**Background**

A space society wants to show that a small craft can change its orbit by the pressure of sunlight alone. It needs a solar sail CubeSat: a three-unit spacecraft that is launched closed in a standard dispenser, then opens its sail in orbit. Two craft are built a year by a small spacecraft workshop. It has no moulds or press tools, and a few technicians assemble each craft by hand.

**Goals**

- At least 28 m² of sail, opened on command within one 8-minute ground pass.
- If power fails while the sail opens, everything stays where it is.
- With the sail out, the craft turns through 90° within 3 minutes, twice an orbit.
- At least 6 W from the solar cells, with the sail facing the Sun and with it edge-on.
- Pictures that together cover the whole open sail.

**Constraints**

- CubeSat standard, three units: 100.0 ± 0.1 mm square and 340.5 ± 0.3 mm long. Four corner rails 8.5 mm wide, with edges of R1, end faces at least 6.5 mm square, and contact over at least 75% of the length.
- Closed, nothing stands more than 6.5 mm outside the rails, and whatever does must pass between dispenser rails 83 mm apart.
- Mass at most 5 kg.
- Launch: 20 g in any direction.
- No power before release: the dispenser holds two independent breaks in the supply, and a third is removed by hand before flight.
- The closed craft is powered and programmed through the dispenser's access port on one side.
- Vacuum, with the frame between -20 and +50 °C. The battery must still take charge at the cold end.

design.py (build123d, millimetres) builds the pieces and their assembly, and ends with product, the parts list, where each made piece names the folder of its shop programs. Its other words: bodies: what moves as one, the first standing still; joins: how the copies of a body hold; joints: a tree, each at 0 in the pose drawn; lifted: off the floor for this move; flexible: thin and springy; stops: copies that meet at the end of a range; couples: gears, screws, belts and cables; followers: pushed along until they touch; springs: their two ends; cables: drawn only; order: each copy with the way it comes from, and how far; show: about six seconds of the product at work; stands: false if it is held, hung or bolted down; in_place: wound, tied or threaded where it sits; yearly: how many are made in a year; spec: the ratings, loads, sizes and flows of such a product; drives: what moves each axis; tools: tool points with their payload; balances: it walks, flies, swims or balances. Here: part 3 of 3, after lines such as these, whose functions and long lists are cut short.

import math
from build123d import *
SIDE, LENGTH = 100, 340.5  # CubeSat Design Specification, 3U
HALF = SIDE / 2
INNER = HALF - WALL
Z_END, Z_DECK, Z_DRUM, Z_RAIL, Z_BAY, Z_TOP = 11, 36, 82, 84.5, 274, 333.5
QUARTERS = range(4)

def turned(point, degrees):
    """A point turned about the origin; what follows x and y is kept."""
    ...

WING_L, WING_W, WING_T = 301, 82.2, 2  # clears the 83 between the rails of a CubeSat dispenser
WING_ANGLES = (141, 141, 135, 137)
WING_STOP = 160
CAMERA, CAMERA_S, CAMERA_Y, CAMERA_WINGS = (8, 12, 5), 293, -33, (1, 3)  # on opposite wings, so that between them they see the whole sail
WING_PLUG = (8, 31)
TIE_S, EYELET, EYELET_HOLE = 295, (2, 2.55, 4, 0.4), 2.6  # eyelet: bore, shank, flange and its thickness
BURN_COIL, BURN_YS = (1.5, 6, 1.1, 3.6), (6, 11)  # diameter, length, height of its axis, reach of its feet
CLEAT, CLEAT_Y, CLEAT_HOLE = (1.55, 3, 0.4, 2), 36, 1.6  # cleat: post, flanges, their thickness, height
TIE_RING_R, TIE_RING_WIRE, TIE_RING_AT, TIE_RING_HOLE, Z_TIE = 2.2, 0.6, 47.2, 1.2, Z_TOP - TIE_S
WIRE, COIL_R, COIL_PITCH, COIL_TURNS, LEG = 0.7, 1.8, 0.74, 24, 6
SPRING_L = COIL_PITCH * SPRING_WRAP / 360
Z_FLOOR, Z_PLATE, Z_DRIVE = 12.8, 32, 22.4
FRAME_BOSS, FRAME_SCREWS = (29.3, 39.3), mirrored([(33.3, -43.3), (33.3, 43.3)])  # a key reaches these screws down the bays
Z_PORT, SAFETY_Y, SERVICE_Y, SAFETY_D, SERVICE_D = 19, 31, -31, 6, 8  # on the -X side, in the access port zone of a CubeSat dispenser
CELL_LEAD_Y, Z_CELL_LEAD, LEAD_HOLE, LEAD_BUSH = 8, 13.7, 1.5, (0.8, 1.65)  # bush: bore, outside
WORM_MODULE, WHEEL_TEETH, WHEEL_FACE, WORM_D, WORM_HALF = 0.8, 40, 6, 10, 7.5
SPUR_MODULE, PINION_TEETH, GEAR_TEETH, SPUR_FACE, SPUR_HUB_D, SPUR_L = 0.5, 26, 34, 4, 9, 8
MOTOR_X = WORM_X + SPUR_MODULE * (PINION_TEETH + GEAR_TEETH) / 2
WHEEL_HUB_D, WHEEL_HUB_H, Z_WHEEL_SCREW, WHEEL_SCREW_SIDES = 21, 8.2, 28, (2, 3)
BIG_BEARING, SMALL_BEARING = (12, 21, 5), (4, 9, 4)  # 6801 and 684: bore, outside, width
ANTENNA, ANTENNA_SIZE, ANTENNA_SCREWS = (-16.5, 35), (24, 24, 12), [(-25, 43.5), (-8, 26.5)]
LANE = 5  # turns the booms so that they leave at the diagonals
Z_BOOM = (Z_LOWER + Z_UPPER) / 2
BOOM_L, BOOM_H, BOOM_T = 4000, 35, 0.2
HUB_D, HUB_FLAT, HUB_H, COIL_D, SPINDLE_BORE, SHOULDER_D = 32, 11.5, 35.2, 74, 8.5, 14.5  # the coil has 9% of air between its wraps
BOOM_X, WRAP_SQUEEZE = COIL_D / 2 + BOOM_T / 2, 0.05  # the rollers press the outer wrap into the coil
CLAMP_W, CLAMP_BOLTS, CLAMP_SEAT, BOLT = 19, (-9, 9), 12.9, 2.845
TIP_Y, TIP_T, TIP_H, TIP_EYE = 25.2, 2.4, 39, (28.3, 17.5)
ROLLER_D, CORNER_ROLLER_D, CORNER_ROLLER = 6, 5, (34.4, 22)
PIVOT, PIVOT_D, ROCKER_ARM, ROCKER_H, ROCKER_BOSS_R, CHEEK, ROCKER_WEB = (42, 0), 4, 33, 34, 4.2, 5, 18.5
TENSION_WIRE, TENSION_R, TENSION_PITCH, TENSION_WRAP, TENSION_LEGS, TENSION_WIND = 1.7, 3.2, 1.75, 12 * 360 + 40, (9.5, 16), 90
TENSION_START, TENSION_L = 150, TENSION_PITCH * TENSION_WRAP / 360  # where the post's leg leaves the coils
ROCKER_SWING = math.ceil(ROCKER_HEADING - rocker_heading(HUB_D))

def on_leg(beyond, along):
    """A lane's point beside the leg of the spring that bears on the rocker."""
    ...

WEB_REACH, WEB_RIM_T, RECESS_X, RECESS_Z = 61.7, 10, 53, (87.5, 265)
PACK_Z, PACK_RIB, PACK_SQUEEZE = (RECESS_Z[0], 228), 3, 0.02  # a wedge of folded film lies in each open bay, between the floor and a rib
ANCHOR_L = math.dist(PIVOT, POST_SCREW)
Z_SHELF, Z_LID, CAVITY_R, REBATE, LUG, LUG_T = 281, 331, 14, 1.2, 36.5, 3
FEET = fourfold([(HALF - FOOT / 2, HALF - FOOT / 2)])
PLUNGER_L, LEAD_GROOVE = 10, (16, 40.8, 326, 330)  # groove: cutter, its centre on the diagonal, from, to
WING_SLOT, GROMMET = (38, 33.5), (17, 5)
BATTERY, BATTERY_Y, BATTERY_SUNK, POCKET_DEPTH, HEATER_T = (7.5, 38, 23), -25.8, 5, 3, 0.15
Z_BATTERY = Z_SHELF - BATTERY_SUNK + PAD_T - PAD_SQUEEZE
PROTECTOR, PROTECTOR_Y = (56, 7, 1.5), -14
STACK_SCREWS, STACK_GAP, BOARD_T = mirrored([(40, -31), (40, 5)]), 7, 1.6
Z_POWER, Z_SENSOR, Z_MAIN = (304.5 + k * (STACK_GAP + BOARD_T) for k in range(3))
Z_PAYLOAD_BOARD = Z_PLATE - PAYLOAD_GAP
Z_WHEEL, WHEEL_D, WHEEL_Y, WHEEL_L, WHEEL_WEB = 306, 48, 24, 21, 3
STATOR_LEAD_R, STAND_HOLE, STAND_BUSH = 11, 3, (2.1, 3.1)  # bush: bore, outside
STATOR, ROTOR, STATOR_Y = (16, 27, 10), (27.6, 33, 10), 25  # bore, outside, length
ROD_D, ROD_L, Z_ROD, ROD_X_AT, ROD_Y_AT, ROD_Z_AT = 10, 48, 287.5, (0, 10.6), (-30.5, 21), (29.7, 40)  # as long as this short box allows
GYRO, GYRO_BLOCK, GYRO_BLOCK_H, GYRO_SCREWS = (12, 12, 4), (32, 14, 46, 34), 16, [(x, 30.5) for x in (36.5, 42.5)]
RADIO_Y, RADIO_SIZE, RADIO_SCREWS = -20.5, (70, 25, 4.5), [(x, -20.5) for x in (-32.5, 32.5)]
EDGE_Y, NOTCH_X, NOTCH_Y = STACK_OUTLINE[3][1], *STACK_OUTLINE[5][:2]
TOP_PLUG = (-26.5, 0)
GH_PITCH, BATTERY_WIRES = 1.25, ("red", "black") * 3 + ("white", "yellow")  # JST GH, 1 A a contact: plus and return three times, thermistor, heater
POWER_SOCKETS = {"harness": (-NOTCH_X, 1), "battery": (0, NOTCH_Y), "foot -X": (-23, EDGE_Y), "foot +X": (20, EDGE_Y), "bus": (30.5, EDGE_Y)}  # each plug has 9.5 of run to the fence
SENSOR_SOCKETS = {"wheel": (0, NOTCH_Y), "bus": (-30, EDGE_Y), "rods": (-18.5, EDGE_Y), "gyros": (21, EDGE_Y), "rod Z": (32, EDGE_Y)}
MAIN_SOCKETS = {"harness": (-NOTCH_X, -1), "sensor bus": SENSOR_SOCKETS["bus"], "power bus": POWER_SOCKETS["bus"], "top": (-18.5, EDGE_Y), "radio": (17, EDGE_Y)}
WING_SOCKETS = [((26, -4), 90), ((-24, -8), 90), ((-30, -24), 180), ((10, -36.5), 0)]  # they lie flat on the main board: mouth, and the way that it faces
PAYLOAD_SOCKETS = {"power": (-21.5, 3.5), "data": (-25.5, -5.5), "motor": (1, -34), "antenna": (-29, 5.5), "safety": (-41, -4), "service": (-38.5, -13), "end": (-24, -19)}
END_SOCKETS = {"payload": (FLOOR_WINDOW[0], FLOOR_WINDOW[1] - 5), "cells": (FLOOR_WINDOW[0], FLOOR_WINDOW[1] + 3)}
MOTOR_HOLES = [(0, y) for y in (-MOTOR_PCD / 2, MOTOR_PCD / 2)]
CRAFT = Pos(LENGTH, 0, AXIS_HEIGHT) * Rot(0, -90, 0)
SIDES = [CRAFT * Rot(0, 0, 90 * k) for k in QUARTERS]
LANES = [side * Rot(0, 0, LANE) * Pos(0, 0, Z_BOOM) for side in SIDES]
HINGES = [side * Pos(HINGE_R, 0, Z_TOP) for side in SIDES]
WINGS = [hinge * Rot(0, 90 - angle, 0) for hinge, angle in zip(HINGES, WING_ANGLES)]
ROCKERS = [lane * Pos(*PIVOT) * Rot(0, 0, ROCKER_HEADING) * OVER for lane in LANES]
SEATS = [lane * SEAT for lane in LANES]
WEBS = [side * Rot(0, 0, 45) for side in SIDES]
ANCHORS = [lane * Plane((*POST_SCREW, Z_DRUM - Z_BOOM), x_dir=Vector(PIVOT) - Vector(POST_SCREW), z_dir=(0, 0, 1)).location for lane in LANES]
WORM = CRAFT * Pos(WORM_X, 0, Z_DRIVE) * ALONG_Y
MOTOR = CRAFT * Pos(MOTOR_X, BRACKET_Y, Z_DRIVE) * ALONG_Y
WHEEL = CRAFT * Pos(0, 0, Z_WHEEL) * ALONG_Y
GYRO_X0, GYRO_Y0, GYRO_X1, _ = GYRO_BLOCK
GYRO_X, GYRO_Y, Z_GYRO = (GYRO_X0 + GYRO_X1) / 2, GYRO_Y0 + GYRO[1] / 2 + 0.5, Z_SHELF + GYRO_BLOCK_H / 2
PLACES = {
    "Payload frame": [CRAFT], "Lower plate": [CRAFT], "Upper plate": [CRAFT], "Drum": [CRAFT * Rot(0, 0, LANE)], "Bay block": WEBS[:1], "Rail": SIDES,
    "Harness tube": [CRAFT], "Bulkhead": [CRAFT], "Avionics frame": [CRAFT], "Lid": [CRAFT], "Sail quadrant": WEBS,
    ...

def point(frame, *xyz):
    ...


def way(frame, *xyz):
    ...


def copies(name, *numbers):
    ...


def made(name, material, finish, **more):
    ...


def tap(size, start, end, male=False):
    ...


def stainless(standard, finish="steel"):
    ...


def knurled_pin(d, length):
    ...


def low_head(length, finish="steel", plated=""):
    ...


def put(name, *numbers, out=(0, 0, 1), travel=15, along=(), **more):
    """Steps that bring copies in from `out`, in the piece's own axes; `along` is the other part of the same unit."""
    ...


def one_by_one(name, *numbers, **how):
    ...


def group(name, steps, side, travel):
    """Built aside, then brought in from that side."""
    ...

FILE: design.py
def first(copy):
    return [{"put": [copy]}]


def pairs(name, numbers, other, kind):
    return [[copy, other, kind] for copy in copies(name, *numbers)]


def hinge(name, on, frame, axis=(0, 0, 1), at=(0, 0, 0), **more):
    return {"name": name, "type": "hinge", "on": on, "moves": name, "at": point(frame, *at), "axis": way(frame, *axis), **more}


def run(d, corners, frame=CRAFT):
    """Points of a cable along straight runs, with bends of over three diameters between them."""
    corners, through = [Vector(c) for c in corners], []
    ways = [(b - a).normalized() for a, b in zip(corners, corners[1:])]
    stops = [(corners[0], ways[0])]
    for corner, a, b in zip(corners[1:], ways, ways[1:]):
        back = 3.2 * d * math.tan(math.radians(a.get_angle(b)) / 2)
        stops += [(corner - a * back, a), (corner + b * back, b)]
    for place, heading in [*stops, (corners[-1], ways[-1])]:
        through.append(["frame", point(frame, *place), way(frame, *heading)])
    return through


def lead(d, *corners, finish="white plastic"):
    return {"d": d, "finish": finish, "through": run(d, corners)}


def pair(*corners):
    """Plus and return, side by side."""
    return [lead(0.6, *[(x + side, y + side, z) for x, y, z in corners], finish=f"{colour} plastic") for side, colour in ((-0.4, "red"), (0.4, "black"))]


def battery_lead(n, colour):
    """One PTFE wire of 26 AWG, from the protector to its own contact in the power board's socket."""
    x, y = POWER_SOCKETS["battery"]
    x += ((len(BATTERY_WIRES) - 1) / 2 - n) * GH_PITCH
    return lead(0.8, (x, y + 2, Z_BATTERY + BATTERY[2] + PROTECTOR[2]), (x, y + 2, Z_POWER + 3.5), (x, y - 2, Z_POWER + 3.5), finish=f"{colour} plastic")


def wing_lead(k):
    """Thirteen loose PTFE wires of 32 AWG, drawn as one: a slack loop of 26 behind the wing, which stays below the rails' ends, and on under the lid to the main board."""
    y, (mouth, heading) = WING_PLUG[1], WING_SOCKETS[k]
    slot = turned((WING_SLOT[0], y), 90 * k)
    ahead = lambda by, z: Vector(*mouth, z) + Vector(turned((by, 0), heading))
    inside = run(0.5, [(*slot, Z_TOP + 3.8), (*slot, Z_LID - 3.3), ahead(9, Z_LID - 3.3), ahead(4, Z_MAIN + BOARD_T + 1.5), ahead(-2, Z_MAIN + BOARD_T + 1.5)])
    loop = [[f"wing {k + 1}", point(WINGS[k], WING_PLUG[0], y, WING_T / 2 + 1.4), way(WINGS[k], -1, 0, 0)],
            *(["frame", point(HINGES[k], x, y, z), way(HINGES[k], *toward)] for x, z, toward in ((-3.5, 1.3, (-1, 0, 0)), (-6.5, 3.8, (0, 0, 1)), (-10.5, 6.3, (-1, 0, 0))))]
    return {"d": 0.5, "finish": "#c8902c plastic", "through": loop + inside}


def sail_line(k, hand):
    """From a boom's eye, out of its slit and up to the outer corner of the pack on that side of the web."""
    nose, outside = (turned((BOOM_X, y, Z_BOOM + TIP_EYE[1]), LANE - 45) for y in (TIP_EYE[0] + 2, TIP_EYE[0] + 5))
    through = run(0.3, [nose, outside, (RECESS_X - 3, hand * 9, Z_DRUM), (RECESS_X - 7, hand * 9, PACK_Z[0] + 2)], WEBS[k])
    through[0][0] = f"boom {k + 1}"
    return {"d": 0.3, "finish": "steel", "through": through}


def inner_tie(k):
    """From an anchor up to the corner of a quadrant that stays at the body."""
    return {"d": 0.3, "finish": "steel", "through": run(0.3, [(ANCHOR_L, 0, 0), (ANCHOR_L, 0, PACK_Z[0] - Z_DRUM)], ANCHORS[k])}


def cut_tie(k):
    """The two ends that the burn coils leave of a wing's tie: Vectran line, which doesn't creep. It is hitched at 40 N, and holds the wing's tip on its bumpers to 46 g."""
    top = WING_T / 2 + BURN_COIL[2] + BURN_COIL[0] / 2 + 0.25
    on_wing = run(0.5, [(TIE_S, CLEAT_Y - CLEAT[0] / 2, WING_T / 2 + CLEAT[3] / 2), (TIE_S, BURN_YS[1], top)], WINGS[k])
    on_ring = run(0.5, [(TIE_RING_AT + TIE_RING_R, 0, Z_TIE), (HALF - 0.8, 3, Z_DECK + 0.4), (HALF - 1.5, 10, Z_DECK + 0.3)], SIDES[k])
    return [{"d": 0.5, "finish": "#5c5ca4 plastic", "through": through} for through in ([[f"wing {k + 1}", *p[1:]] for p in on_wing], on_ring)]


def paid_out(k, z):
    """The length of a boom that has left the drum: its ridge, its crotch and its flanges."""
    ahead = way(LANES[k], 0, 1, 0)
    return {"d": TIP_T - 0.2, "finish": "steel", "through": [["frame", point(LANES[k], BOOM_X, TIP_Y + 0.3, z), ahead], [f"boom {k + 1}", point(LANES[k], BOOM_X, TIP_Y + 2.5, z), ahead]]}


def cell_lead(k):
    """Along the floor, under the drive, to the end panel's socket."""
    x, y = END_SOCKETS["cells"]
    x, back, over = x + (3, 1, -3, -1)[k], y + 9, Z_END + 8.6
    corners = [turned((HALF, CELL_LEAD_Y), 90 * k), *([(25, CELL_LEAD_Y), (-20, 24)], [(-CELL_LEAD_Y, 36)], [(-44, -CELL_LEAD_Y), (-44, back)], [(CELL_LEAD_Y, -25), (-20, 22)])[k], (x, back)]
    return lead(0.6, *[(*corner, Z_CELL_LEAD) for corner in corners], (x, back, over), (x, y, over), (x, y, Z_END))


def up_into(d, socket, *corners, **more):
    """A lead that ends in a socket under the payload board."""
    return lead(d, *corners, (*PAYLOAD_SOCKETS[socket], corners[-1][2]), (*PAYLOAD_SOCKETS[socket], Z_PAYLOAD_TOP), **more)


def into_edge(d, socket, z_board, *corners):
    """A lead that ends in a socket on the +Y edge of a board of the stack."""
    (x, y), z = socket, z_board + BOARD_T + 1
    return lead(d, *corners, (x, corners[-1][1], z), (x, y - 2, z))


def bus(socket, z_board):
    (x, y), low, high = socket, z_board + BOARD_T + 1, Z_MAIN + BOARD_T + 1
    return lead(0.8, (x, y - 2, low), (x, y + 4, low), (x, y + 4, high), (x, y - 2, high), finish="#c8902c plastic")


ALUMINIUM, ACETAL, STAINLESS, SPRING_STEEL = "aluminium 6061-T6", "acetal (POM)", "stainless steel 303", "stainless spring steel 301"
GOLD, VIOLET, DARK, CLEAR = (f"{dye} anodised aluminium" for dye in ("#aaa838", "#5c5ca4", "#464646", "#d8d8d8"))
BLUE_CELL, GOLD_MASK, FILM = "#06127a plastic", "#aaa838 plastic", "#464646 plastic"

BOOMS = "TRAC boom set, four of 4 m, cobalt alloy strip 2 x 0.1 x 35, with formed roots and tip fittings"
GEAR_MOTOR = "brushless gear motor 16 mm, 9 V 8 W, 6.9 mN m/A, 35:1 planetary gearbox, Hall sensors and encoder"
WHEEL_MOTOR = "frameless brushless outrunner motor 33 x 10, 7.4 V 4 W, with Hall sensors"
UP_Z, DOWN_Z = way(CRAFT, 0, 0, 1), way(CRAFT, 0, 0, -1)
Z_RUN, Z_PAYLOAD_TOP = Z_FLOOR + 1.7, Z_PAYLOAD_BOARD - BOARD_T
SPINDLE_TORQUE = 7.7e-3 * 35 * 0.81 * GEAR_TEETH / PINION_TEETH * 0.95 * WHEEL_TEETH * 0.3  # N m: motor, gearbox, spur pair, worm; four booms at 15 N need 2.2
SPINDLE_TURNS = BOOM_L / (math.pi * (HUB_D + COIL_D) / 2)
NUMBERS = range(1, 5)
WING_FITTINGS = {"Wing bumper": "glue", "Wing snubber": "glue", "Wing skid": "glue", "Line eyelet": "glue", "Tie cleat": "glue", "Burn coil": "solder"}
WHEEL_RINGS = dict(out=(0, 0, -1), along=["Wheel bearing inner ring"], travel=28)
CAMERAS = dict(zip(CAMERA_WINGS, (1, 2)))

product = {
    "name": "Solar sail CubeSat",
    "yearly": 2,
    "pieces": {
        **made("Payload frame", ALUMINIUM, GOLD),
        **made("Lower plate", ALUMINIUM, GOLD),
        **made("Upper plate", ALUMINIUM, "aluminium"),
        **made("Drum", ALUMINIUM, VIOLET),
        **made("Bay block", ALUMINIUM, DARK),
        **made("Rail", ALUMINIUM, GOLD),
        **made("Harness tube", ALUMINIUM, "aluminium"),
        **made("Bulkhead", ALUMINIUM, CLEAR),
        **made("Avionics frame", ALUMINIUM, GOLD),
        **made("Lid", ALUMINIUM, GOLD),
        **made("Disc cap", ALUMINIUM, DARK),
        **made("Spindle", ALUMINIUM, "aluminium"),
        **made("Flange", ALUMINIUM, "aluminium"),
        **made("Boom clamp", ALUMINIUM, "aluminium"),
        **made("Rocker", ALUMINIUM, GOLD),
        **made("Coil roller", ACETAL, "white plastic"),
        **made("Corner roller", ACETAL, "white plastic"),
        **made("Pivot bush", ACETAL, "white plastic"),
        **made("Post", ALUMINIUM, GOLD),
        **made("Tension spring", SPRING_STEEL, "steel"),
        **made("Exit guide", ACETAL, "white plastic"),
        **made("Worm", "stainless steel 420", "steel"),
        **made("Worm gear", "brass C360", "brass"),
        **made("Pinion", STAINLESS, "steel"),
        **made("Motor bracket", ALUMINIUM, GOLD),
        **made("Thrust block", ALUMINIUM, GOLD),
        **made("Wing panel", "FR4", GOLD_MASK),
        **made("End panel", "FR4", "black plastic"),
        **made("Top panel", "FR4", "black plastic"),
        **made("Hinge base", ALUMINIUM, GOLD),
        **made("Hinge leaf", ALUMINIUM, GOLD),
        **made("Hinge spring", SPRING_STEEL, "blackened steel", flexible=True),
        **made("Wing bumper", "silicone", "#aaa838 rubber"),
        **made("Wing snubber", "phenolic laminate", GOLD_MASK),
        **made("Wing skid", "phenolic laminate", GOLD_MASK),
        **made("Sail anchor", "stainless steel 304", "steel"),
        **made("Bearing retainer", "stainless steel 304", "steel"),
        **made("Battery cage", ALUMINIUM, "aluminium"),
        **made("Battery pad", "foam", "red rubber"),  # silicone sponge
        **made("Battery cushion", "foam", "red rubber"),  # silicone sponge
        **made("Power board", "FR4", "green plastic"),
        **made("Sensor board", "FR4", "green plastic"),
        **made("Main board", "FR4", "green plastic"),
        **made("Payload board", "FR4", "green plastic"),
        **made("Wheel stand", ALUMINIUM, "aluminium"),
        **made("Flywheel", STAINLESS, "steel"),
        **made("Wheel shaft", STAINLESS, "steel"),
        **made("Bearing spacer", STAINLESS, "steel"),
        **made("Shaft spacer", STAINLESS, "steel"),
        **made("Rod saddle", ALUMINIUM, "aluminium"),
        **made("Gyro block", ALUMINIUM, "aluminium"),
        "Boom coil": {"bought": BOOMS, "material": SPRING_STEEL, "finish": "steel", "grams": 930, "flexible": True},
        "Boom end": {"bought": BOOMS, "material": SPRING_STEEL, "finish": "steel", "grams": 5, "flexible": True},
        "Sail quadrant": {"bought": "sail quadrant 8 m2, aluminised polyester film 4.5 um, z-folded, with grommets, split rings and corner springs", "material": "PET", "finish": FILM, "grams": 62},
        "Worm wheel": {"bought": "worm wheel module 0.8, 40 teeth, right hand, throated, phosphor bronze, bore 12 with two M3 holes", "material": "phosphor bronze", "finish": "bronze",
                       "threads": [tap(3, *(turned((r, 0, Z_WHEEL_SCREW - Z_DRIVE), 90 * k) for r in (WHEEL_HUB_D / 2, BIG_BEARING[0] / 2))) for k in WHEEL_SCREW_SIDES]},
        "Gear motor": {"bought": GEAR_MOTOR, "finish": "steel", "grams": 76, "threads": [tap(2, (x, y, 0), (x, y, -4)) for x, y in MOTOR_HOLES]},
        "Motor shaft": {"bought": GEAR_MOTOR, "finish": "steel", "grams": 2.4},
        "Wheel stator": {"bought": WHEEL_MOTOR, "finish": "copper", "grams": 24},
        "Wheel rotor": {"bought": WHEEL_MOTOR, "finish": "steel", "grams": 19},
        "Wing cell": {"bought": "triple-junction solar cell 51 x 25.5 with cover glass, 2.4 V 0.2 A", "finish": BLUE_CELL, "grams": 1.8},
        "End cell": {"bought": "triple-junction solar cell 49 x 25 with cover glass, 2.4 V 0.2 A", "finish": "#8f8fc8 plastic", "grams": 1.7},
        "Body cell": {"bought": "solar module 49 x 25, five triple-junction cells in series under one glass, 12 V 0.04 A", "finish": BLUE_CELL, "grams": 1.7},
        "Camera": {"bought": "camera module 2 megapixel, 185 degree fisheye, with heater, 3.3 V", "finish": GOLD, "grams": 1.5},
        "Battery": {"bought": "lithium-polymer cell 3.7 V 700 mAh, 7.5 x 23 x 38", "finish": "aluminium", "grams": 14},
        "Battery wrap": {"bought": "polyimide film heater 23 x 0.15, self-adhesive, 7.4 V 2 W, with thermostat 5 C and thermal fuse", "material": "polyimide", "finish": "#c8902c plastic", "grams": 1.2, "flexible": True},
        "Battery protector": {"bought": "protection circuit module 2S 4 A, 56 x 7, with cell balancer and thermistor 10k", "finish": "green plastic", "grams": 1.2},
        "Data disc": {"bought": "archival optical data disc 48 x 15 x 0.6", "material": "polycarbonate", "finish": "#3c3cb4 plastic"},
        "Grommet": {"bought": "oval silicone grommet 17 x 5 x 2.5", "material": "silicone", "finish": "black rubber"},
        "Lead bush": {"bought": "PTFE sleeve 1.65 x 0.8 x 2.5", "material": "PTFE", "finish": "white plastic"},
        "Stand bush": {"bought": "PTFE sleeve 3.1 x 2.1 x 7", "material": "PTFE", "finish": "white plastic"},
        "Line eyelet": {"bought": "flanged eyelet 2.55 x 2 x 2, brass, polished and gold plated", "material": "brass C260", "finish": "brass"},
        "Torque rod": {"bought": "magnetorquer rod 10 x 48, 0.4 A m2, 7.4 V 0.2 A", "finish": "copper", "grams": 26},
        "Gyro": {"bought": "single-axis MEMS gyro module 12 x 12 x 4, 3.3 V", "finish": "black plastic", "grams": 1.5},
        "Radio": {"bought": "UHF transceiver 437 MHz 9600 bit/s, 7.4 V 3 W, cased", "finish": "aluminium", "grams": 22, "threads": [tap(2, (x, y, Z_LID), (x, y, Z_LID - RADIO_SIZE[2])) for x, y in RADIO_SCREWS]},
        "Antenna": {"bought": "monopole antenna 437 MHz, coiled in its cassette, with release burner 7.4 V", "finish": "black plastic", "grams": 12},
        "Burn coil": {"bought": "nichrome burn coil 1.5 x 6 on a ceramic rod, with stand-off feet, 9 ohm, 7.4 V 6 W for 2 s", "finish": "steel", "grams": 0.1},
        "Tie cleat": {"bought": "turret terminal 3 x 2, shank 1.55, brass, gold plated", "material": "brass C360", "finish": "brass"},
        "Tie ring": {"bought": "split ring 5 x 0.6, stainless, 150 N", "material": SPRING_STEEL, "finish": "steel", "flexible": True},
        "Foot switch": {"bought": "plunger switch M4 x 10, 24 V 20 mA", "finish": "steel", "grams": 0.8, "threads": [tap(4, (0, 0, 0), (0, 0, -PLUNGER_L), True)]},
        "Separation spring": {"bought": "spring plunger M4 x 10", "finish": "steel", "grams": 0.8, "threads": [tap(4, (0, 0, 0), (0, 0, -PLUNGER_L), True)]},
        "Safety switch": {"bought": "remove-before-flight jack switch M6 x 0.75, 24 V 0.5 A", "finish": "brass", "grams": 1.2, "threads": [tap(SAFETY_D, (0, 0, 0), (0, 0, -5), True)]},
        "Service socket": {"bought": "round panel socket M8 x 0.75, 8 ways, keyed, 30 V 1.5 A", "finish": "brass", "grams": 2, "threads": [tap(SERVICE_D, (0, 0, 0), (0, 0, -5), True)]},
        "Spindle bearing outer ring": {"bought": "BEARING 6801"},
        "Spindle bearing inner ring": {"bought": "BEARING 6801"},
        "Small bearing outer ring": {"bought": "BEARING 684"},
        "Small bearing inner ring": {"bought": "BEARING 684"},
        **{f"Thrust bearing {part} washer": {"bought": "thrust ball bearing F4-10M, 4 x 10 x 4, stainless", "material": "stainless steel 420", "finish": "steel"} for part in ("housing", "shaft")},
        "Wheel bearing outer ring": {"bought": "BEARING 686"},
        "Wheel bearing inner ring": {"bought": "BEARING 686"},
        "Shaft washer": {"bought": "washer DIN 9021 2.7 x 8 x 0.8, stainless", "material": "stainless steel 304", "finish": "steel"},
        "Board spacer": {"bought": "spacer 5 x 2.7 x 3", "material": ALUMINIUM, "finish": "aluminium"},
        "Stack spacer": {"bought": "spacer 5 x 2.7 x 7", "material": ALUMINIUM, "finish": "aluminium"},
        "Clamp bolt": {"bought": "socket cap screw #4-40 x 1/4, stainless", "finish": "steel", "material": STAINLESS, "threads": [tap(BOLT, (0, 0, 0), (0, 0, -6.35), True)]},
        "Frame screw": stainless("ISO10642 M3x10"),
        "Bay screw": stainless("ISO10642 M3x10"),
        "Tie screw": stainless("ISO4762 M3x16"),
        "Post screw": stainless("ISO4762 M2.5x8"),
        "Drum screw": stainless("ISO7380 M2.5x10"),
        "Flange screw": stainless("ISO10642 M2x6"),
        "Shaft screw": stainless("ISO4762 M2.5x6"),
        "Motor screw": stainless("ISO4762 M2x6"),
        "Bracket screw": stainless("ISO4762 M2.5x20"),
        "Board screw": stainless("ISO4762 M2.5x8"),
        "Antenna screw": stainless("ISO4762 M2.5x16"),
        "Hinge screw": stainless("ISO4762 M2.5x10"),
        "Wing screw": low_head(5, "brass", ", gold plated"),
        "Disc screw": low_head(3),
        "Retainer screw": low_head(5),
        "Cage screw": stainless("ISO4762 M2.5x20"),
        "Stack screw": stainless("ISO4762 M2.5x25"),
        "Stand screw": stainless("ISO4762 M2.5x10"),
        "Block screw": stainless("ISO4762 M2.5x12"),
        "Radio screw": stainless("ISO10642 M2x6"),
        "Rail set screw": stainless("ISO4026 M2x3", "blackened steel"),
        "Gear set screw": stainless("ISO4026 M2x3"),
        "Wheel set screw": {"bought": "dog-point set screw ISO 4028 M3 x 6, stainless", "finish": "steel", "material": STAINLESS, "threads": [tap(3, (0, 0, 0), (0, 0, -4.5), True)]},
        "Rail pin": knurled_pin(3, 8),
        "Long dowel": knurled_pin(2, 8),
        "Dowel": knurled_pin(2, 6),
        "Rocker pin": knurled_pin(2, 32),
        "Corner pin": knurled_pin(2, 45),
        "Pivot pin": knurled_pin(PIVOT_D, 45),
        "Hinge pin": knurled_pin(2, 40),
    },
    "bodies": {
        "frame": ["Lower plate-1"],
        **{f"wing {n}": [f"Wing panel-{n}", f"Hinge leaf-{n}", *copies("Wing screw", 2 * n - 1, 2 * n), *copies("Wing bumper", 2 * n - 1, 2 * n),
                         *copies("Wing snubber", *range(4 * n - 3, 4 * n + 1)), *copies("Burn coil", 2 * n - 1, 2 * n), f"Line eyelet-{n}", f"Tie cleat-{n}", f"Wing skid-{n}",
                         *copies("Wing cell", *range(30 * n - 29, 30 * n + 1)), *([f"Camera-{CAMERAS[n]}"] if n in CAMERAS else [])] for n in NUMBERS},
        "spindle": [c for name in ("Spindle", "Boom coil", "Flange", "Flange screw", "Boom clamp", "Clamp bolt", "Spindle bearing inner ring", "Worm wheel", "Wheel set screw") for c in copies(name)],
        "worm": ["Worm-1", "Worm gear-1", "Gear set screw-1", *copies("Small bearing inner ring"), *copies("Thrust bearing shaft washer")],
        "motor": ["Motor shaft-1", "Pinion-1", "Gear set screw-2"],
        **{f"boom {n}": [f"Boom end-{n}"] for n in NUMBERS},  # coil and end are one strip
        **{f"rocker {n}": [f"Rocker-{n}", *copies("Rocker pin", 2 * n - 1, 2 * n), *copies("Pivot bush", 2 * n - 1, 2 * n)] for n in NUMBERS},
        **{f"coil roller {n}": [f"Coil roller-{n}"] for n in NUMBERS},
        **{f"corner roller {n}": [f"Corner roller-{n}"] for n in NUMBERS},
        "wheel": ["Flywheel-1", "Wheel shaft-1", "Wheel rotor-1", "Shaft spacer-1", "Shaft washer-1", "Shaft screw-1", *copies("Wheel bearing inner ring")],
    },
    "joins": [
        *[[f"Rail pin-{2 * n - i}", f"Rail-{n}", "press"] for n in NUMBERS for i in (0, 1)],
        *[[f"Long dowel-{n}", f"Rail-{n}", "press"] for n in NUMBERS],
        *pairs("Long dowel", range(5, 13), "Lower plate-1", "press"),
        *[[f"Dowel-{2 * n - 1}", f"Post-{n}", "press"] for n in NUMBERS],
        *[[f"Dowel-{2 * n}", f"Exit guide-{n}", "press"] for n in NUMBERS],
        *pairs("Dowel", (9, 10), "Lower plate-1", "press"), ["Dowel-11", "Upper plate-1", "press"], ["Dowel-12", "Bulkhead-1", "press"],
        *pairs("Corner pin", NUMBERS, "Lower plate-1", "press"), *pairs("Pivot pin", NUMBERS, "Lower plate-1", "press"),
        *[[f"{name}-{2 * n - i}", f"Rocker-{n}", "press"] for name in ("Rocker pin", "Pivot bush") for n in NUMBERS for i in (0, 1)],
        # Bearings have vacuum grease; the spindle's have N7 seats, and the k5 journals (the wheel's j5) are drawn at their nominal size
        ["Spindle bearing outer ring-1", "Lower plate-1", "press"], ["Spindle bearing outer ring-2", "Upper plate-1", "press"], *pairs("Spindle bearing inner ring", (1, 2), "Spindle-1", "press"),
        *pairs("Small bearing inner ring", (), "Worm-1", "press"), *pairs("Thrust bearing shaft washer", (), "Worm-1", "press"),
        *pairs("Wheel bearing outer ring", (), "Wheel stand-1", "glue"), *pairs("Wheel bearing inner ring", (), "Wheel shaft-1", "press"),
        ["Wheel shaft-1", "Flywheel-1", "press"], ["Wheel rotor-1", "Flywheel-1", "glue"], ["Wheel stator-1", "Wheel stand-1", "glue"],
        *[[f"Hinge pin-{n}", f"Hinge base-{n}", "press"] for n in NUMBERS],
        *pairs("Lead bush", (), "Payload frame-1", "press"), ["Stand bush-1", "Wheel stand-1", "press"],
        *pairs("Sail quadrant", (), "Bay block-1", "press"),  # the light interference of springy folds
        # Space-grade silicone under cells, batteries and rubber, epoxy elsewhere; every screw is set with thread locker
        *[[copy, f"Wing panel-{4 * i // len(PLACES[name]) + 1}", kind] for name, kind in WING_FITTINGS.items() for i, copy in enumerate(copies(name))],
        *[[f"Wing cell-{i + 1}", f"Wing panel-{i // 30 + 1}", "glue"] for i in range(120)],
        *pairs("End cell", (), "End panel-1", "glue"), *pairs("Body cell", NUMBERS, "Payload frame-1", "glue"), *pairs("Body cell", (5, 6, 7), "Top panel-1", "glue"),
        ["End panel-1", "Payload frame-1", "glue"], ["Top panel-1", "Lid-1", "glue"], ["Harness tube-1", "Bay block-1", "glue"],
        *pairs("Grommet", (), "Lid-1", "glue"), ["Battery wrap-1", "Battery-1", "glue"], ["Battery protector-1", "Battery-4", "glue"], *pairs("Battery cushion", (), "Battery wrap-1", "glue"),
        *[[f"Camera-{camera}", f"Wing panel-{n}", "glue"] for n, camera in CAMERAS.items()],
        *pairs("Battery pad", (1, 2), "Bulkhead-1", "glue"), *pairs("Battery pad", (3, 4), "Battery cage-1", "glue"),
        *[join for pad in (1, 2) for join in pairs("Battery", (), f"Battery pad-{pad}", "glue")], *pairs("Gyro", (), "Gyro block-1", "glue"),
        ["Torque rod-1", "Wheel stand-1", "glue"], ["Torque rod-2", "Rod saddle-1", "glue"], ["Torque rod-3", "Gyro block-1", "glue"],
    ],
    "joints": [
        *[hinge(f"wing {k + 1}", "frame", HINGES[k], (0, -1, 0), range=[-angle, WING_STOP - angle], lifted=True) for k, angle in enumerate(WING_ANGLES)],
        hinge("spindle", "frame", CRAFT, at=(0, 0, Z_BOOM), range=[0, round(360 * SPINDLE_TURNS)], lifted=True),
        hinge("worm", "frame", WORM), hinge("motor", "frame", MOTOR), hinge("wheel", "frame", WHEEL, at=(0, 0, STATOR_Y)),
        *[{"name": f"boom {k + 1}", "type": "slide", "on": "frame", "moves": f"boom {k + 1}", "at": point(lane, BOOM_X, TIP_Y, 0), "axis": way(lane, 0, 1, 0), "range": [0, BOOM_L], "lifted": True} for k, lane in enumerate(LANES)],
        *[hinge(f"rocker {k + 1}", "frame", ROCKERS[k], range=[0, ROCKER_SWING]) for k in QUARTERS],
        *[hinge(f"coil roller {k + 1}", f"rocker {k + 1}", ROCKERS[k], at=(ROCKER_ARM, 0, 0)) for k in QUARTERS],
        *[hinge(f"corner roller {k + 1}", "frame", LANES[k], at=(*CORNER_ROLLER, 0)) for k in QUARTERS],
    ],
    "stops": [*[{"joint": f"wing {k + 1}", "at": WING_STOP - angle, "between": [f"Hinge leaf-{k + 1}", f"Hinge base-{k + 1}"]} for k, angle in enumerate(WING_ANGLES)],
              *[{"joint": f"wing {k + 1}", "at": -angle, "between": [f"Wing bumper-{2 * k + 1}", "Payload frame-1"]} for k, angle in enumerate(WING_ANGLES)],
              *[{"joint": f"boom {n}", "at": 0, "between": [f"Boom end-{n}", f"Exit guide-{n}"]} for n in NUMBERS]],
    "couples": [
        {"follows": "worm", "drive": "spindle", "ratio": -WHEEL_TEETH, "between": ["Worm-1", "Worm wheel-1"]},
        {"follows": "motor", "drive": "worm", "ratio": -GEAR_TEETH / PINION_TEETH, "between": ["Pinion-1", "Worm gear-1"]},
        # Each boom is the coil's own strip, not a part that it rubs; the feed is the mean of 0.65 mm a degree on the full coil and 0.28 on the hub
        *[{"follows": f"boom {n}", "drive": "spindle", "friction": True, "ratio": BOOM_L / (360 * SPINDLE_TURNS), "between": [f"Boom end-{n}", "Boom coil-1"]} for n in NUMBERS],
    ],
    "followers": [{"joint": f"rocker {n}", "between": [f"Coil roller-{n}", "Boom coil-1"], "toward": 1} for n in NUMBERS],
    "springs": [
        *[{"copy": f"Hinge spring-{k + 1}", "from": ["frame", point(HINGES[k], -LEG, -SPRING_L / 2, COIL_R)], "to": [f"wing {k + 1}", point(WINGS[k], LEG, SPRING_L / 2, COIL_R)]} for k in QUARTERS],
        *[{"copy": f"Tension spring-{k + 1}", "from": ["frame", point(SEATS[k], TENSION_WIRE / 2, TENSION_LEGS[0], -TENSION_L / 2)],
           "to": [f"rocker {k + 1}", point(LANES[k], *on_leg(0, TENSION_LEGS[1]), TENSION_L / 2)]} for k in QUARTERS],
    ],
    "drives": [
        {"joint": "spindle", "by": ["Gear motor-1", "Motor shaft-1"], "rated": round(SPINDLE_TORQUE, 2), "peak": 4.7, "speed": 26},  # 1.1 A and 1.6 A; 4.3 rpm under load
        {"joint": "wheel", "by": ["Wheel stator-1", "Wheel rotor-1"], "rated": 0.005, "peak": 0.007, "speed": 45000},  # 0.63 A and 0.9 A at 8 mN m/A; it stores 0.06 N m s
    ],
    "tools": [{"on": f"Boom end-{k + 1}", "at": point(LANES[k], BOOM_X, *TIP_EYE), "payload_kg": 0.06} for k in QUARTERS],
    # Rails:  SOLAR 12 V, from strings of five or six cells through blocking diodes, and from the service socket through its 1 A fuse and diode
    #         Charger: 1 A at most, to 8.26 V, ends at 0.1 A, and only between 0 and 40 C by the pack's thermistor; the pack's protector balances the cells
    #         VBAT 7.4 V, 3 A peak, through three switches in series, from two sources behind Schottky diodes: the pack (eight cells, 2S4P, protector and fuse),
    #         and an 8.6 V, 2 A converter on SOLAR, which runs the craft and its heater in sunlight when the pack is flat, cold or hot
    #         Neither source takes current back: a clamp on VBAT takes the braking wheel's energy, and holds the rail under the drivers' 11 V
    #         +3V3, 0.3 A, from the power board's regulator
    # Stop:   the safety switch and each foot switch hold one of the three switches off, which cuts every drive; the worm then holds the booms
    #         The booms pass where the shut wings lie, so the controller runs the motor only when the wings' magnetometers have turned, and stops it at the encoder's count
    # Spindle motor, 1.6 A peak, with Hall sensors and encoder: payload board's three-phase driver, by the motor lead, two 1 A contacts to a phase
    #         Its rail has a 2 A fuse and a shunt: a comparator holds the driver off above 1.6 A, and the controller reads the current and backs off a snag
    # Burn coils, 0.8 A, one at a time: switches on their wings, fed by the wing cables from a fused rail that the main board arms
    # Antenna's burner, 0.8 A: payload board's fuse, arming switch and firing switch, by the antenna lead
    # Wheel motor, 0.9 A peak, with Hall sensors: sensor board's three-phase driver, by the wheel lead
    # Torque rods, 0.2 A each: sensor board's H-bridges, by the rod leads.  Gyros: sensor board's inputs, by the gyro leads
    # Battery heater, 0.27 A: power board's fuse and high-side switch, which the flight computer works, by the battery lead
    # Wing strings, sun sensors, magnetometers and cameras: main board, by the wing cables.  Radio: main board's fuse, and its coax down the tube to the antenna
    # Service socket: ground supply, and the debug lines of all three controllers, by the data harness and the sensor bus, so that the closed craft can be programmed
    # Leads to the lid and to the payload box have a service loop, so that each is plugged while it is held aside; the lid's lie behind the wheel's fence
    "cables": [
        # Main harness, down the tube, its plugs' housings fitted after threading; a lead of several cores is drawn as one
        lead(1.5, (-NOTCH_X - 2, 1, Z_POWER + 3), (-1.6, 1, Z_POWER + 3), (-1.6, 1, Z_RUN), (*PAYLOAD_SOCKETS["power"], Z_RUN), (*PAYLOAD_SOCKETS["power"], Z_PAYLOAD_TOP), finish="red plastic"),
        lead(1.5, (-NOTCH_X - 2, -1, Z_MAIN + 3), (-1.6, -1, Z_MAIN + 3), (-1.6, -1, Z_RUN), (*PAYLOAD_SOCKETS["data"], Z_RUN), (*PAYLOAD_SOCKETS["data"], Z_PAYLOAD_TOP)),
        lead(1.2, (1.7, RADIO_Y + RADIO_SIZE[1] / 2, Z_LID - 2.5), (1.7, 14.5, Z_LID - 2.5), (1.7, 14.5, Z_MAIN - 1.2), (1.7, 1, Z_MAIN - 1.2), (1.7, 1, Z_RUN),
             (ANTENNA[0], 16, Z_RUN), (ANTENNA[0], 16, 25), (ANTENNA[0], ANTENNA[1] - ANTENNA_SIZE[1] / 2, 25), finish="black plastic"),
        # Payload box
        lead(2.2, (MOTOR_X - 5.6, -34, 16.7), (*PAYLOAD_SOCKETS["motor"], 16.7), (*PAYLOAD_SOCKETS["motor"], Z_PAYLOAD_TOP)),
        up_into(0.8, "antenna", (-24, ANTENNA[1] - ANTENNA_SIZE[1] / 2, 22), (-24, 18, 22), (-26, 12, 18), finish="red plastic"),
        up_into(0.8, "safety", (-INNER + 2.5, SAFETY_Y, Z_PORT), (-41.5, SAFETY_Y, Z_PORT), (-41.5, -20, 16), (-34, -20, 16), (-34, -4, 16)),
        up_into(1.2, "service", (-INNER + 2.5, SERVICE_Y, Z_PORT), (-12, SERVICE_Y, Z_PORT), (-12, -22, 17.5), (PAYLOAD_SOCKETS["service"][0], -22, 17.5), finish="red plastic"),
        *pair((*END_SOCKETS["payload"], Z_END), (*END_SOCKETS["payload"], 19.6), (-32, -36, 15.5), (-24, -36, 15.5), (*PAYLOAD_SOCKETS["end"], 15.5), (*PAYLOAD_SOCKETS["end"], Z_PAYLOAD_TOP)),
        *[cell_lead(k) for k in QUARTERS],
        # Avionics
        *[battery_lead(n, colour) for n, colour in enumerate(BATTERY_WIRES)],
        bus(POWER_SOCKETS["bus"], Z_POWER), bus(SENSOR_SOCKETS["bus"], Z_SENSOR),
        lead(1.9, (0, STATOR_Y, Z_WHEEL + STATOR_LEAD_R), (0, NOTCH_Y - 2, Z_WHEEL + STATOR_LEAD_R)),
        into_edge(0.8, (SENSOR_SOCKETS["rods"][0] + 1, EDGE_Y), Z_SENSOR, (SENSOR_SOCKETS["rods"][0] + 1, ROD_X_AT[1] + 3.6, Z_ROD + 3.4)),
        into_edge(0.8, (SENSOR_SOCKETS["rods"][0] - 1, EDGE_Y), Z_SENSOR, (ROD_Y_AT[0], 13.6, Z_ROD + ROD_D / 2), (ROD_Y_AT[0], 13.6, Z_ROD + 9), (SENSOR_SOCKETS["rods"][0] - 1, 15, Z_POWER - 2)),
        into_edge(0.8, SENSOR_SOCKETS["rod Z"], Z_SENSOR, (ROD_Z_AT[0] + 3, ROD_Z_AT[1] - 4, Z_POWER), (SENSOR_SOCKETS["rod Z"][0], 19, Z_POWER)),
        into_edge(0.8, (SENSOR_SOCKETS["gyros"][0] - 3, EDGE_Y), Z_SENSOR, (GYRO_X0 - 2, 19.5, Z_GYRO + GYRO[1] / 2), (GYRO_X0 - 2, 19.5, Z_GYRO + 10), (SENSOR_SOCKETS["gyros"][0] - 3, 19.5, Z_POWER - 2)),
        into_edge(0.8, SENSOR_SOCKETS["gyros"], Z_SENSOR, (GYRO_X - 4, GYRO_Y0 - 1, Z_GYRO + GYRO[1] / 2), (GYRO_X - 4, GYRO_Y0 - 1, Z_GYRO + 11), (SENSOR_SOCKETS["gyros"][0], 17.5, Z_POWER - 1)),
        into_edge(0.8, (SENSOR_SOCKETS["gyros"][0] + 3, EDGE_Y), Z_SENSOR, (GYRO_X, 18, Z_GYRO + 12), (GYRO_X, 18, Z_GYRO + 16), (SENSOR_SOCKETS["gyros"][0] + 3, 18, Z_POWER + 3)),
        *[into_edge(0.8, POWER_SOCKETS[name], Z_POWER, (*foot, LENGTH - PLUNGER_L), (*foot, Z_LID - 3.7), (0.84 * foot[0], 0.84 * foot[1], Z_LID - 3.7), (0.8 * foot[0], 20.3, Z_MAIN - 3))
          for name, foot in (("foot +X", FEET[0]), ("foot -X", FEET[1]))],
        *pair((*TOP_PLUG, Z_TOP), (*TOP_PLUG, Z_LID - 2), *[(MAIN_SOCKETS["top"][0], y, z) for y, z in ((8, Z_LID - 2), (17, Z_LID - 2), (17, Z_MAIN + 2.8), (EDGE_Y - 2, Z_MAIN + 2.8))]),
        into_edge(0.8, MAIN_SOCKETS["radio"], Z_MAIN, *[(MAIN_SOCKETS["radio"][0], y, Z_LID - 1.5) for y in (RADIO_Y + RADIO_SIZE[1] / 2, 17)]),
        *[wing_lead(k) for k in QUARTERS],
        *[end for k in QUARTERS for end in cut_tie(k)],
        # Booms and sail
        *[sail_line(k, hand) for k in QUARTERS for hand in (1, -1)],
        *[inner_tie(k) for k in QUARTERS],
        *[paid_out(k, z) for k in QUARTERS for z in (-15, 0, 15)],  # the strip that has left the drum is drawn as three cords
    ],
    "order": [
        *first("Lower plate-1"),
        *put("Spindle bearing outer ring", 1, out=(0, 0, -1), along=["Spindle bearing inner ring"]),
        *put("Corner pin"), *put("Dowel", 9, 10),
        *group("spool", [  # the booms' roots go under the clamps, and their lengths lie slack out of the lanes until the motor winds them in
            *first("Spindle-1"), *put("Boom clamp", out=(1, 0, 0)), *put("Clamp bolt"),
            *put("Flange", 1, travel=25), *put("Flange screw", *NUMBERS)], UP_Z, 45),
        *put("Corner roller", travel=45),
        *[step for n in NUMBERS for step in group(f"tensioner {n}", [
            *first(f"Rocker-{n}"), *put("Pivot bush", 2 * n - 1, 2 * n), *put("Coil roller", n, out=(1, 0, 0)), *put("Rocker pin", 2 * n - 1, 2 * n, out=(0, 0, -1), travel=35),
            *put("Tension spring", n, out=turned((0, -1, 0), TENSION_WRAP), travel=25), *put("Pivot pin", n, out=(0, 0, -1), travel=45)], UP_Z, 45)],
        *put("Flange", 2, travel=25), *put("Flange screw", 5, 6, 7, 8),
        *put("Post", out=(-0.5, 1, 0)), *put("Exit guide", travel=45),  # each spring's leg is wound back while its post is slid in
        *put("Long dowel", *range(5, 13), out=(0, 0, -1)), *put("Post screw"), *put("Dowel", *range(1, 9)),
        *group("upper deployer plate", [
            *first("Upper plate-1"), *put("Spindle bearing outer ring", 2, out=(0, 0, -1), along=["Spindle bearing inner ring"]), *put("Dowel", 11)], UP_Z, 20),
        *put("Drum", travel=55), *put("Sail anchor"), *put("Drum screw"), {"put": copies("Tie ring"), "in_place": "opened"},
        *group("worm drive", [
            *first("Worm-1"), *put("Thrust bearing shaft washer", along=["Thrust bearing housing washer"], travel=22), *put("Small bearing outer ring", along=["Small bearing inner ring"], travel=20),
            *put("Thrust block", out=(0, -1, 0)), *put("Motor bracket", out=(0, 1, 0), travel=22), *put("Worm wheel", out=(-1, 0, 0))], DOWN_Z, 20),  # the throated wheel goes on in mesh
        *put("Bracket screw", travel=25), *put("Wheel set screw"),
        *put("Gear motor", out=(0, 0, -1), along=["Motor shaft"], travel=30), *put("Motor screw"), *put("Worm gear"), *put("Pinion"), *put("Gear set screw"),
        {"put": ["Boom coil-1"], "in_place": "wound"}, {"put": copies("Boom end"), "in_place": "wound"},  # by the motor, under the rollers; the worm then holds them
        *put("Board spacer"), *put("Payload board"), *put("Board screw"),
        *put("Antenna", out=(0, 0, -1)), *put("Antenna screw"),
        *group("sail bays", [
            *first("Bay block-1"),
            *[step for n in NUMBERS for step in group(f"rail {n}", [*first(f"Rail-{n}"), *put("Rail pin", 2 * n - 1, 2 * n), *put("Long dowel", n)], way(WEBS[n - 1], 1, 0, 0), 15)],
            *put("Rail set screw")], UP_Z, 20),
        *put("Bay screw"), *put("Harness tube", travel=260),
        *group("avionics", [
            *first("Bulkhead-1"), *put("Dowel", 12), *put("Battery pad", 1, 2), *one_by_one("Battery", travel=25), {"put": ["Battery wrap-1"], "in_place": "wound"},
            *put("Battery protector"), {"put": copies("Battery cushion"), "from": UP_Z, "travel": 25},
            *group("cage", [*first("Battery cage-1"), *put("Battery pad", 3, 4, out=(0, 0, -1), travel=25)], UP_Z, 25), *put("Cage screw", travel=25),
            *group("rod and saddle", [*first("Rod saddle-1"), *put("Torque rod", 2, travel=40)], UP_Z, 50),
            *group("gyros", [*first("Gyro block-1"), *put("Gyro"), *put("Torque rod", 3)], UP_Z, 50), *put("Block screw"),
            *group("momentum wheel", [
                *first("Wheel stand-1"), *put("Wheel bearing outer ring", 1, **WHEEL_RINGS), *put("Bearing spacer", out=(0, 0, -1), travel=25), *put("Shaft spacer", out=(0, 0, -1), travel=25),
                *put("Wheel bearing outer ring", 2, **WHEEL_RINGS), *put("Stand bush", out=(0, 0, -1)), *put("Wheel stator", travel=20), *put("Torque rod", 1, travel=40),
                *group("rotor", [*first("Flywheel-1"), *put("Wheel shaft", out=(0, 0, -1), travel=30), *put("Wheel rotor", out=(0, 0, -1), travel=25)], way(WHEEL, 0, 0, 1), 30),
                *put("Shaft washer"), *put("Shaft screw"), *put("Bearing retainer"), *put("Retainer screw")], UP_Z, 50),
            *put("Stand screw"),
            *put("Power board", travel=30), *put("Stack spacer", *NUMBERS), *put("Sensor board", travel=20), *put("Stack spacer", 5, 6, 7, 8), *put("Main board"), *put("Stack screw", travel=30)], UP_Z, 20),
        *group("avionics box", [*first("Avionics frame-1"), *put("Foot switch"), *put("Separation spring")], UP_Z, 65), *put("Tie screw"),
        *put("Data disc"), *put("Disc cap"), *put("Disc screw"),
        *group("lid", [
            *first("Lid-1"), *put("Grommet"), *put("Radio", out=(0, 0, -1)), *put("Radio screw"), *put("Top panel", out=(0, 0, -1)), *put("Body cell", 5, 6, 7)], UP_Z, 20),
        *group("payload box", [  # after the lid, when the harness is plugged
            *first("Payload frame-1"), *put("Lead bush"), *put("Safety switch"), *put("Service socket"), *put("End panel", out=(0, 0, -1)), *put("End cell"), *put("Body cell", *NUMBERS)], DOWN_Z, 30),
        *[{"put": [copy], "path": [[15 * v for v in UP_Z], [30 * v for v in way(CRAFT, 0, y, 0)]]} for copy, (_, y) in zip(copies("Frame screw"), FRAME_SCREWS)],
        *put("Sail quadrant", out=(1, 1, 0), travel=55),
        *[step for n in NUMBERS for step in group(f"hinge {n}", [
            *first(f"Hinge base-{n}"), *put("Hinge spring", n, out=(0, 1, 0)), *put("Hinge leaf", n, out=(1, 0, 0)), *put("Hinge pin", n, out=(0, 0, -1), travel=45)], UP_Z, 20)],
        *put("Hinge screw"),
        *[step for n in NUMBERS for step in group(f"solar wing {n}", [
            *first(f"Wing panel-{n}"), *put("Wing cell", *range(30 * n - 29, 30 * n + 1), travel=5), *put("Wing bumper", 2 * n - 1, 2 * n),
            *put("Wing snubber", *range(4 * n - 3, 4 * n + 1), out=(0, 1, 0)), *put("Burn coil", 2 * n - 1, 2 * n), *put("Line eyelet", n), *put("Tie cleat", n),
            *put("Wing skid", n, out=(0, 1, 0)), *(put("Camera", CAMERAS[n]) if n in CAMERAS else [])], way(WINGS[n - 1], 0, 0, -1), 20)],
        *put("Wing screw"),
    ],
    "show": [
        {"move": {f"wing {k + 1}": -angle for k, angle in enumerate(WING_ANGLES)}, "seconds": 1.2},
        {"move": {f"wing {k + 1}": WING_STOP - angle for k, angle in enumerate(WING_ANGLES)}, "seconds": 1.8},
        {"move": {"spindle": 330, "wheel": 1440}, "seconds": 3, "steady": True},
    ],
    "stands": False, "balances": True,
    "spec": {"grams": 5000, "volts": 7.4, "hot": {"Battery wrap-1": 30, "Camera-1": 30, "Camera-2": 30},  # the heaters stop at 5 C and 3 C
             "loads": [{"joint": f"wing {n}", "newton_metres": 2} for n in NUMBERS]},  # a wing meets its stop with the spring's 82 mJ
}
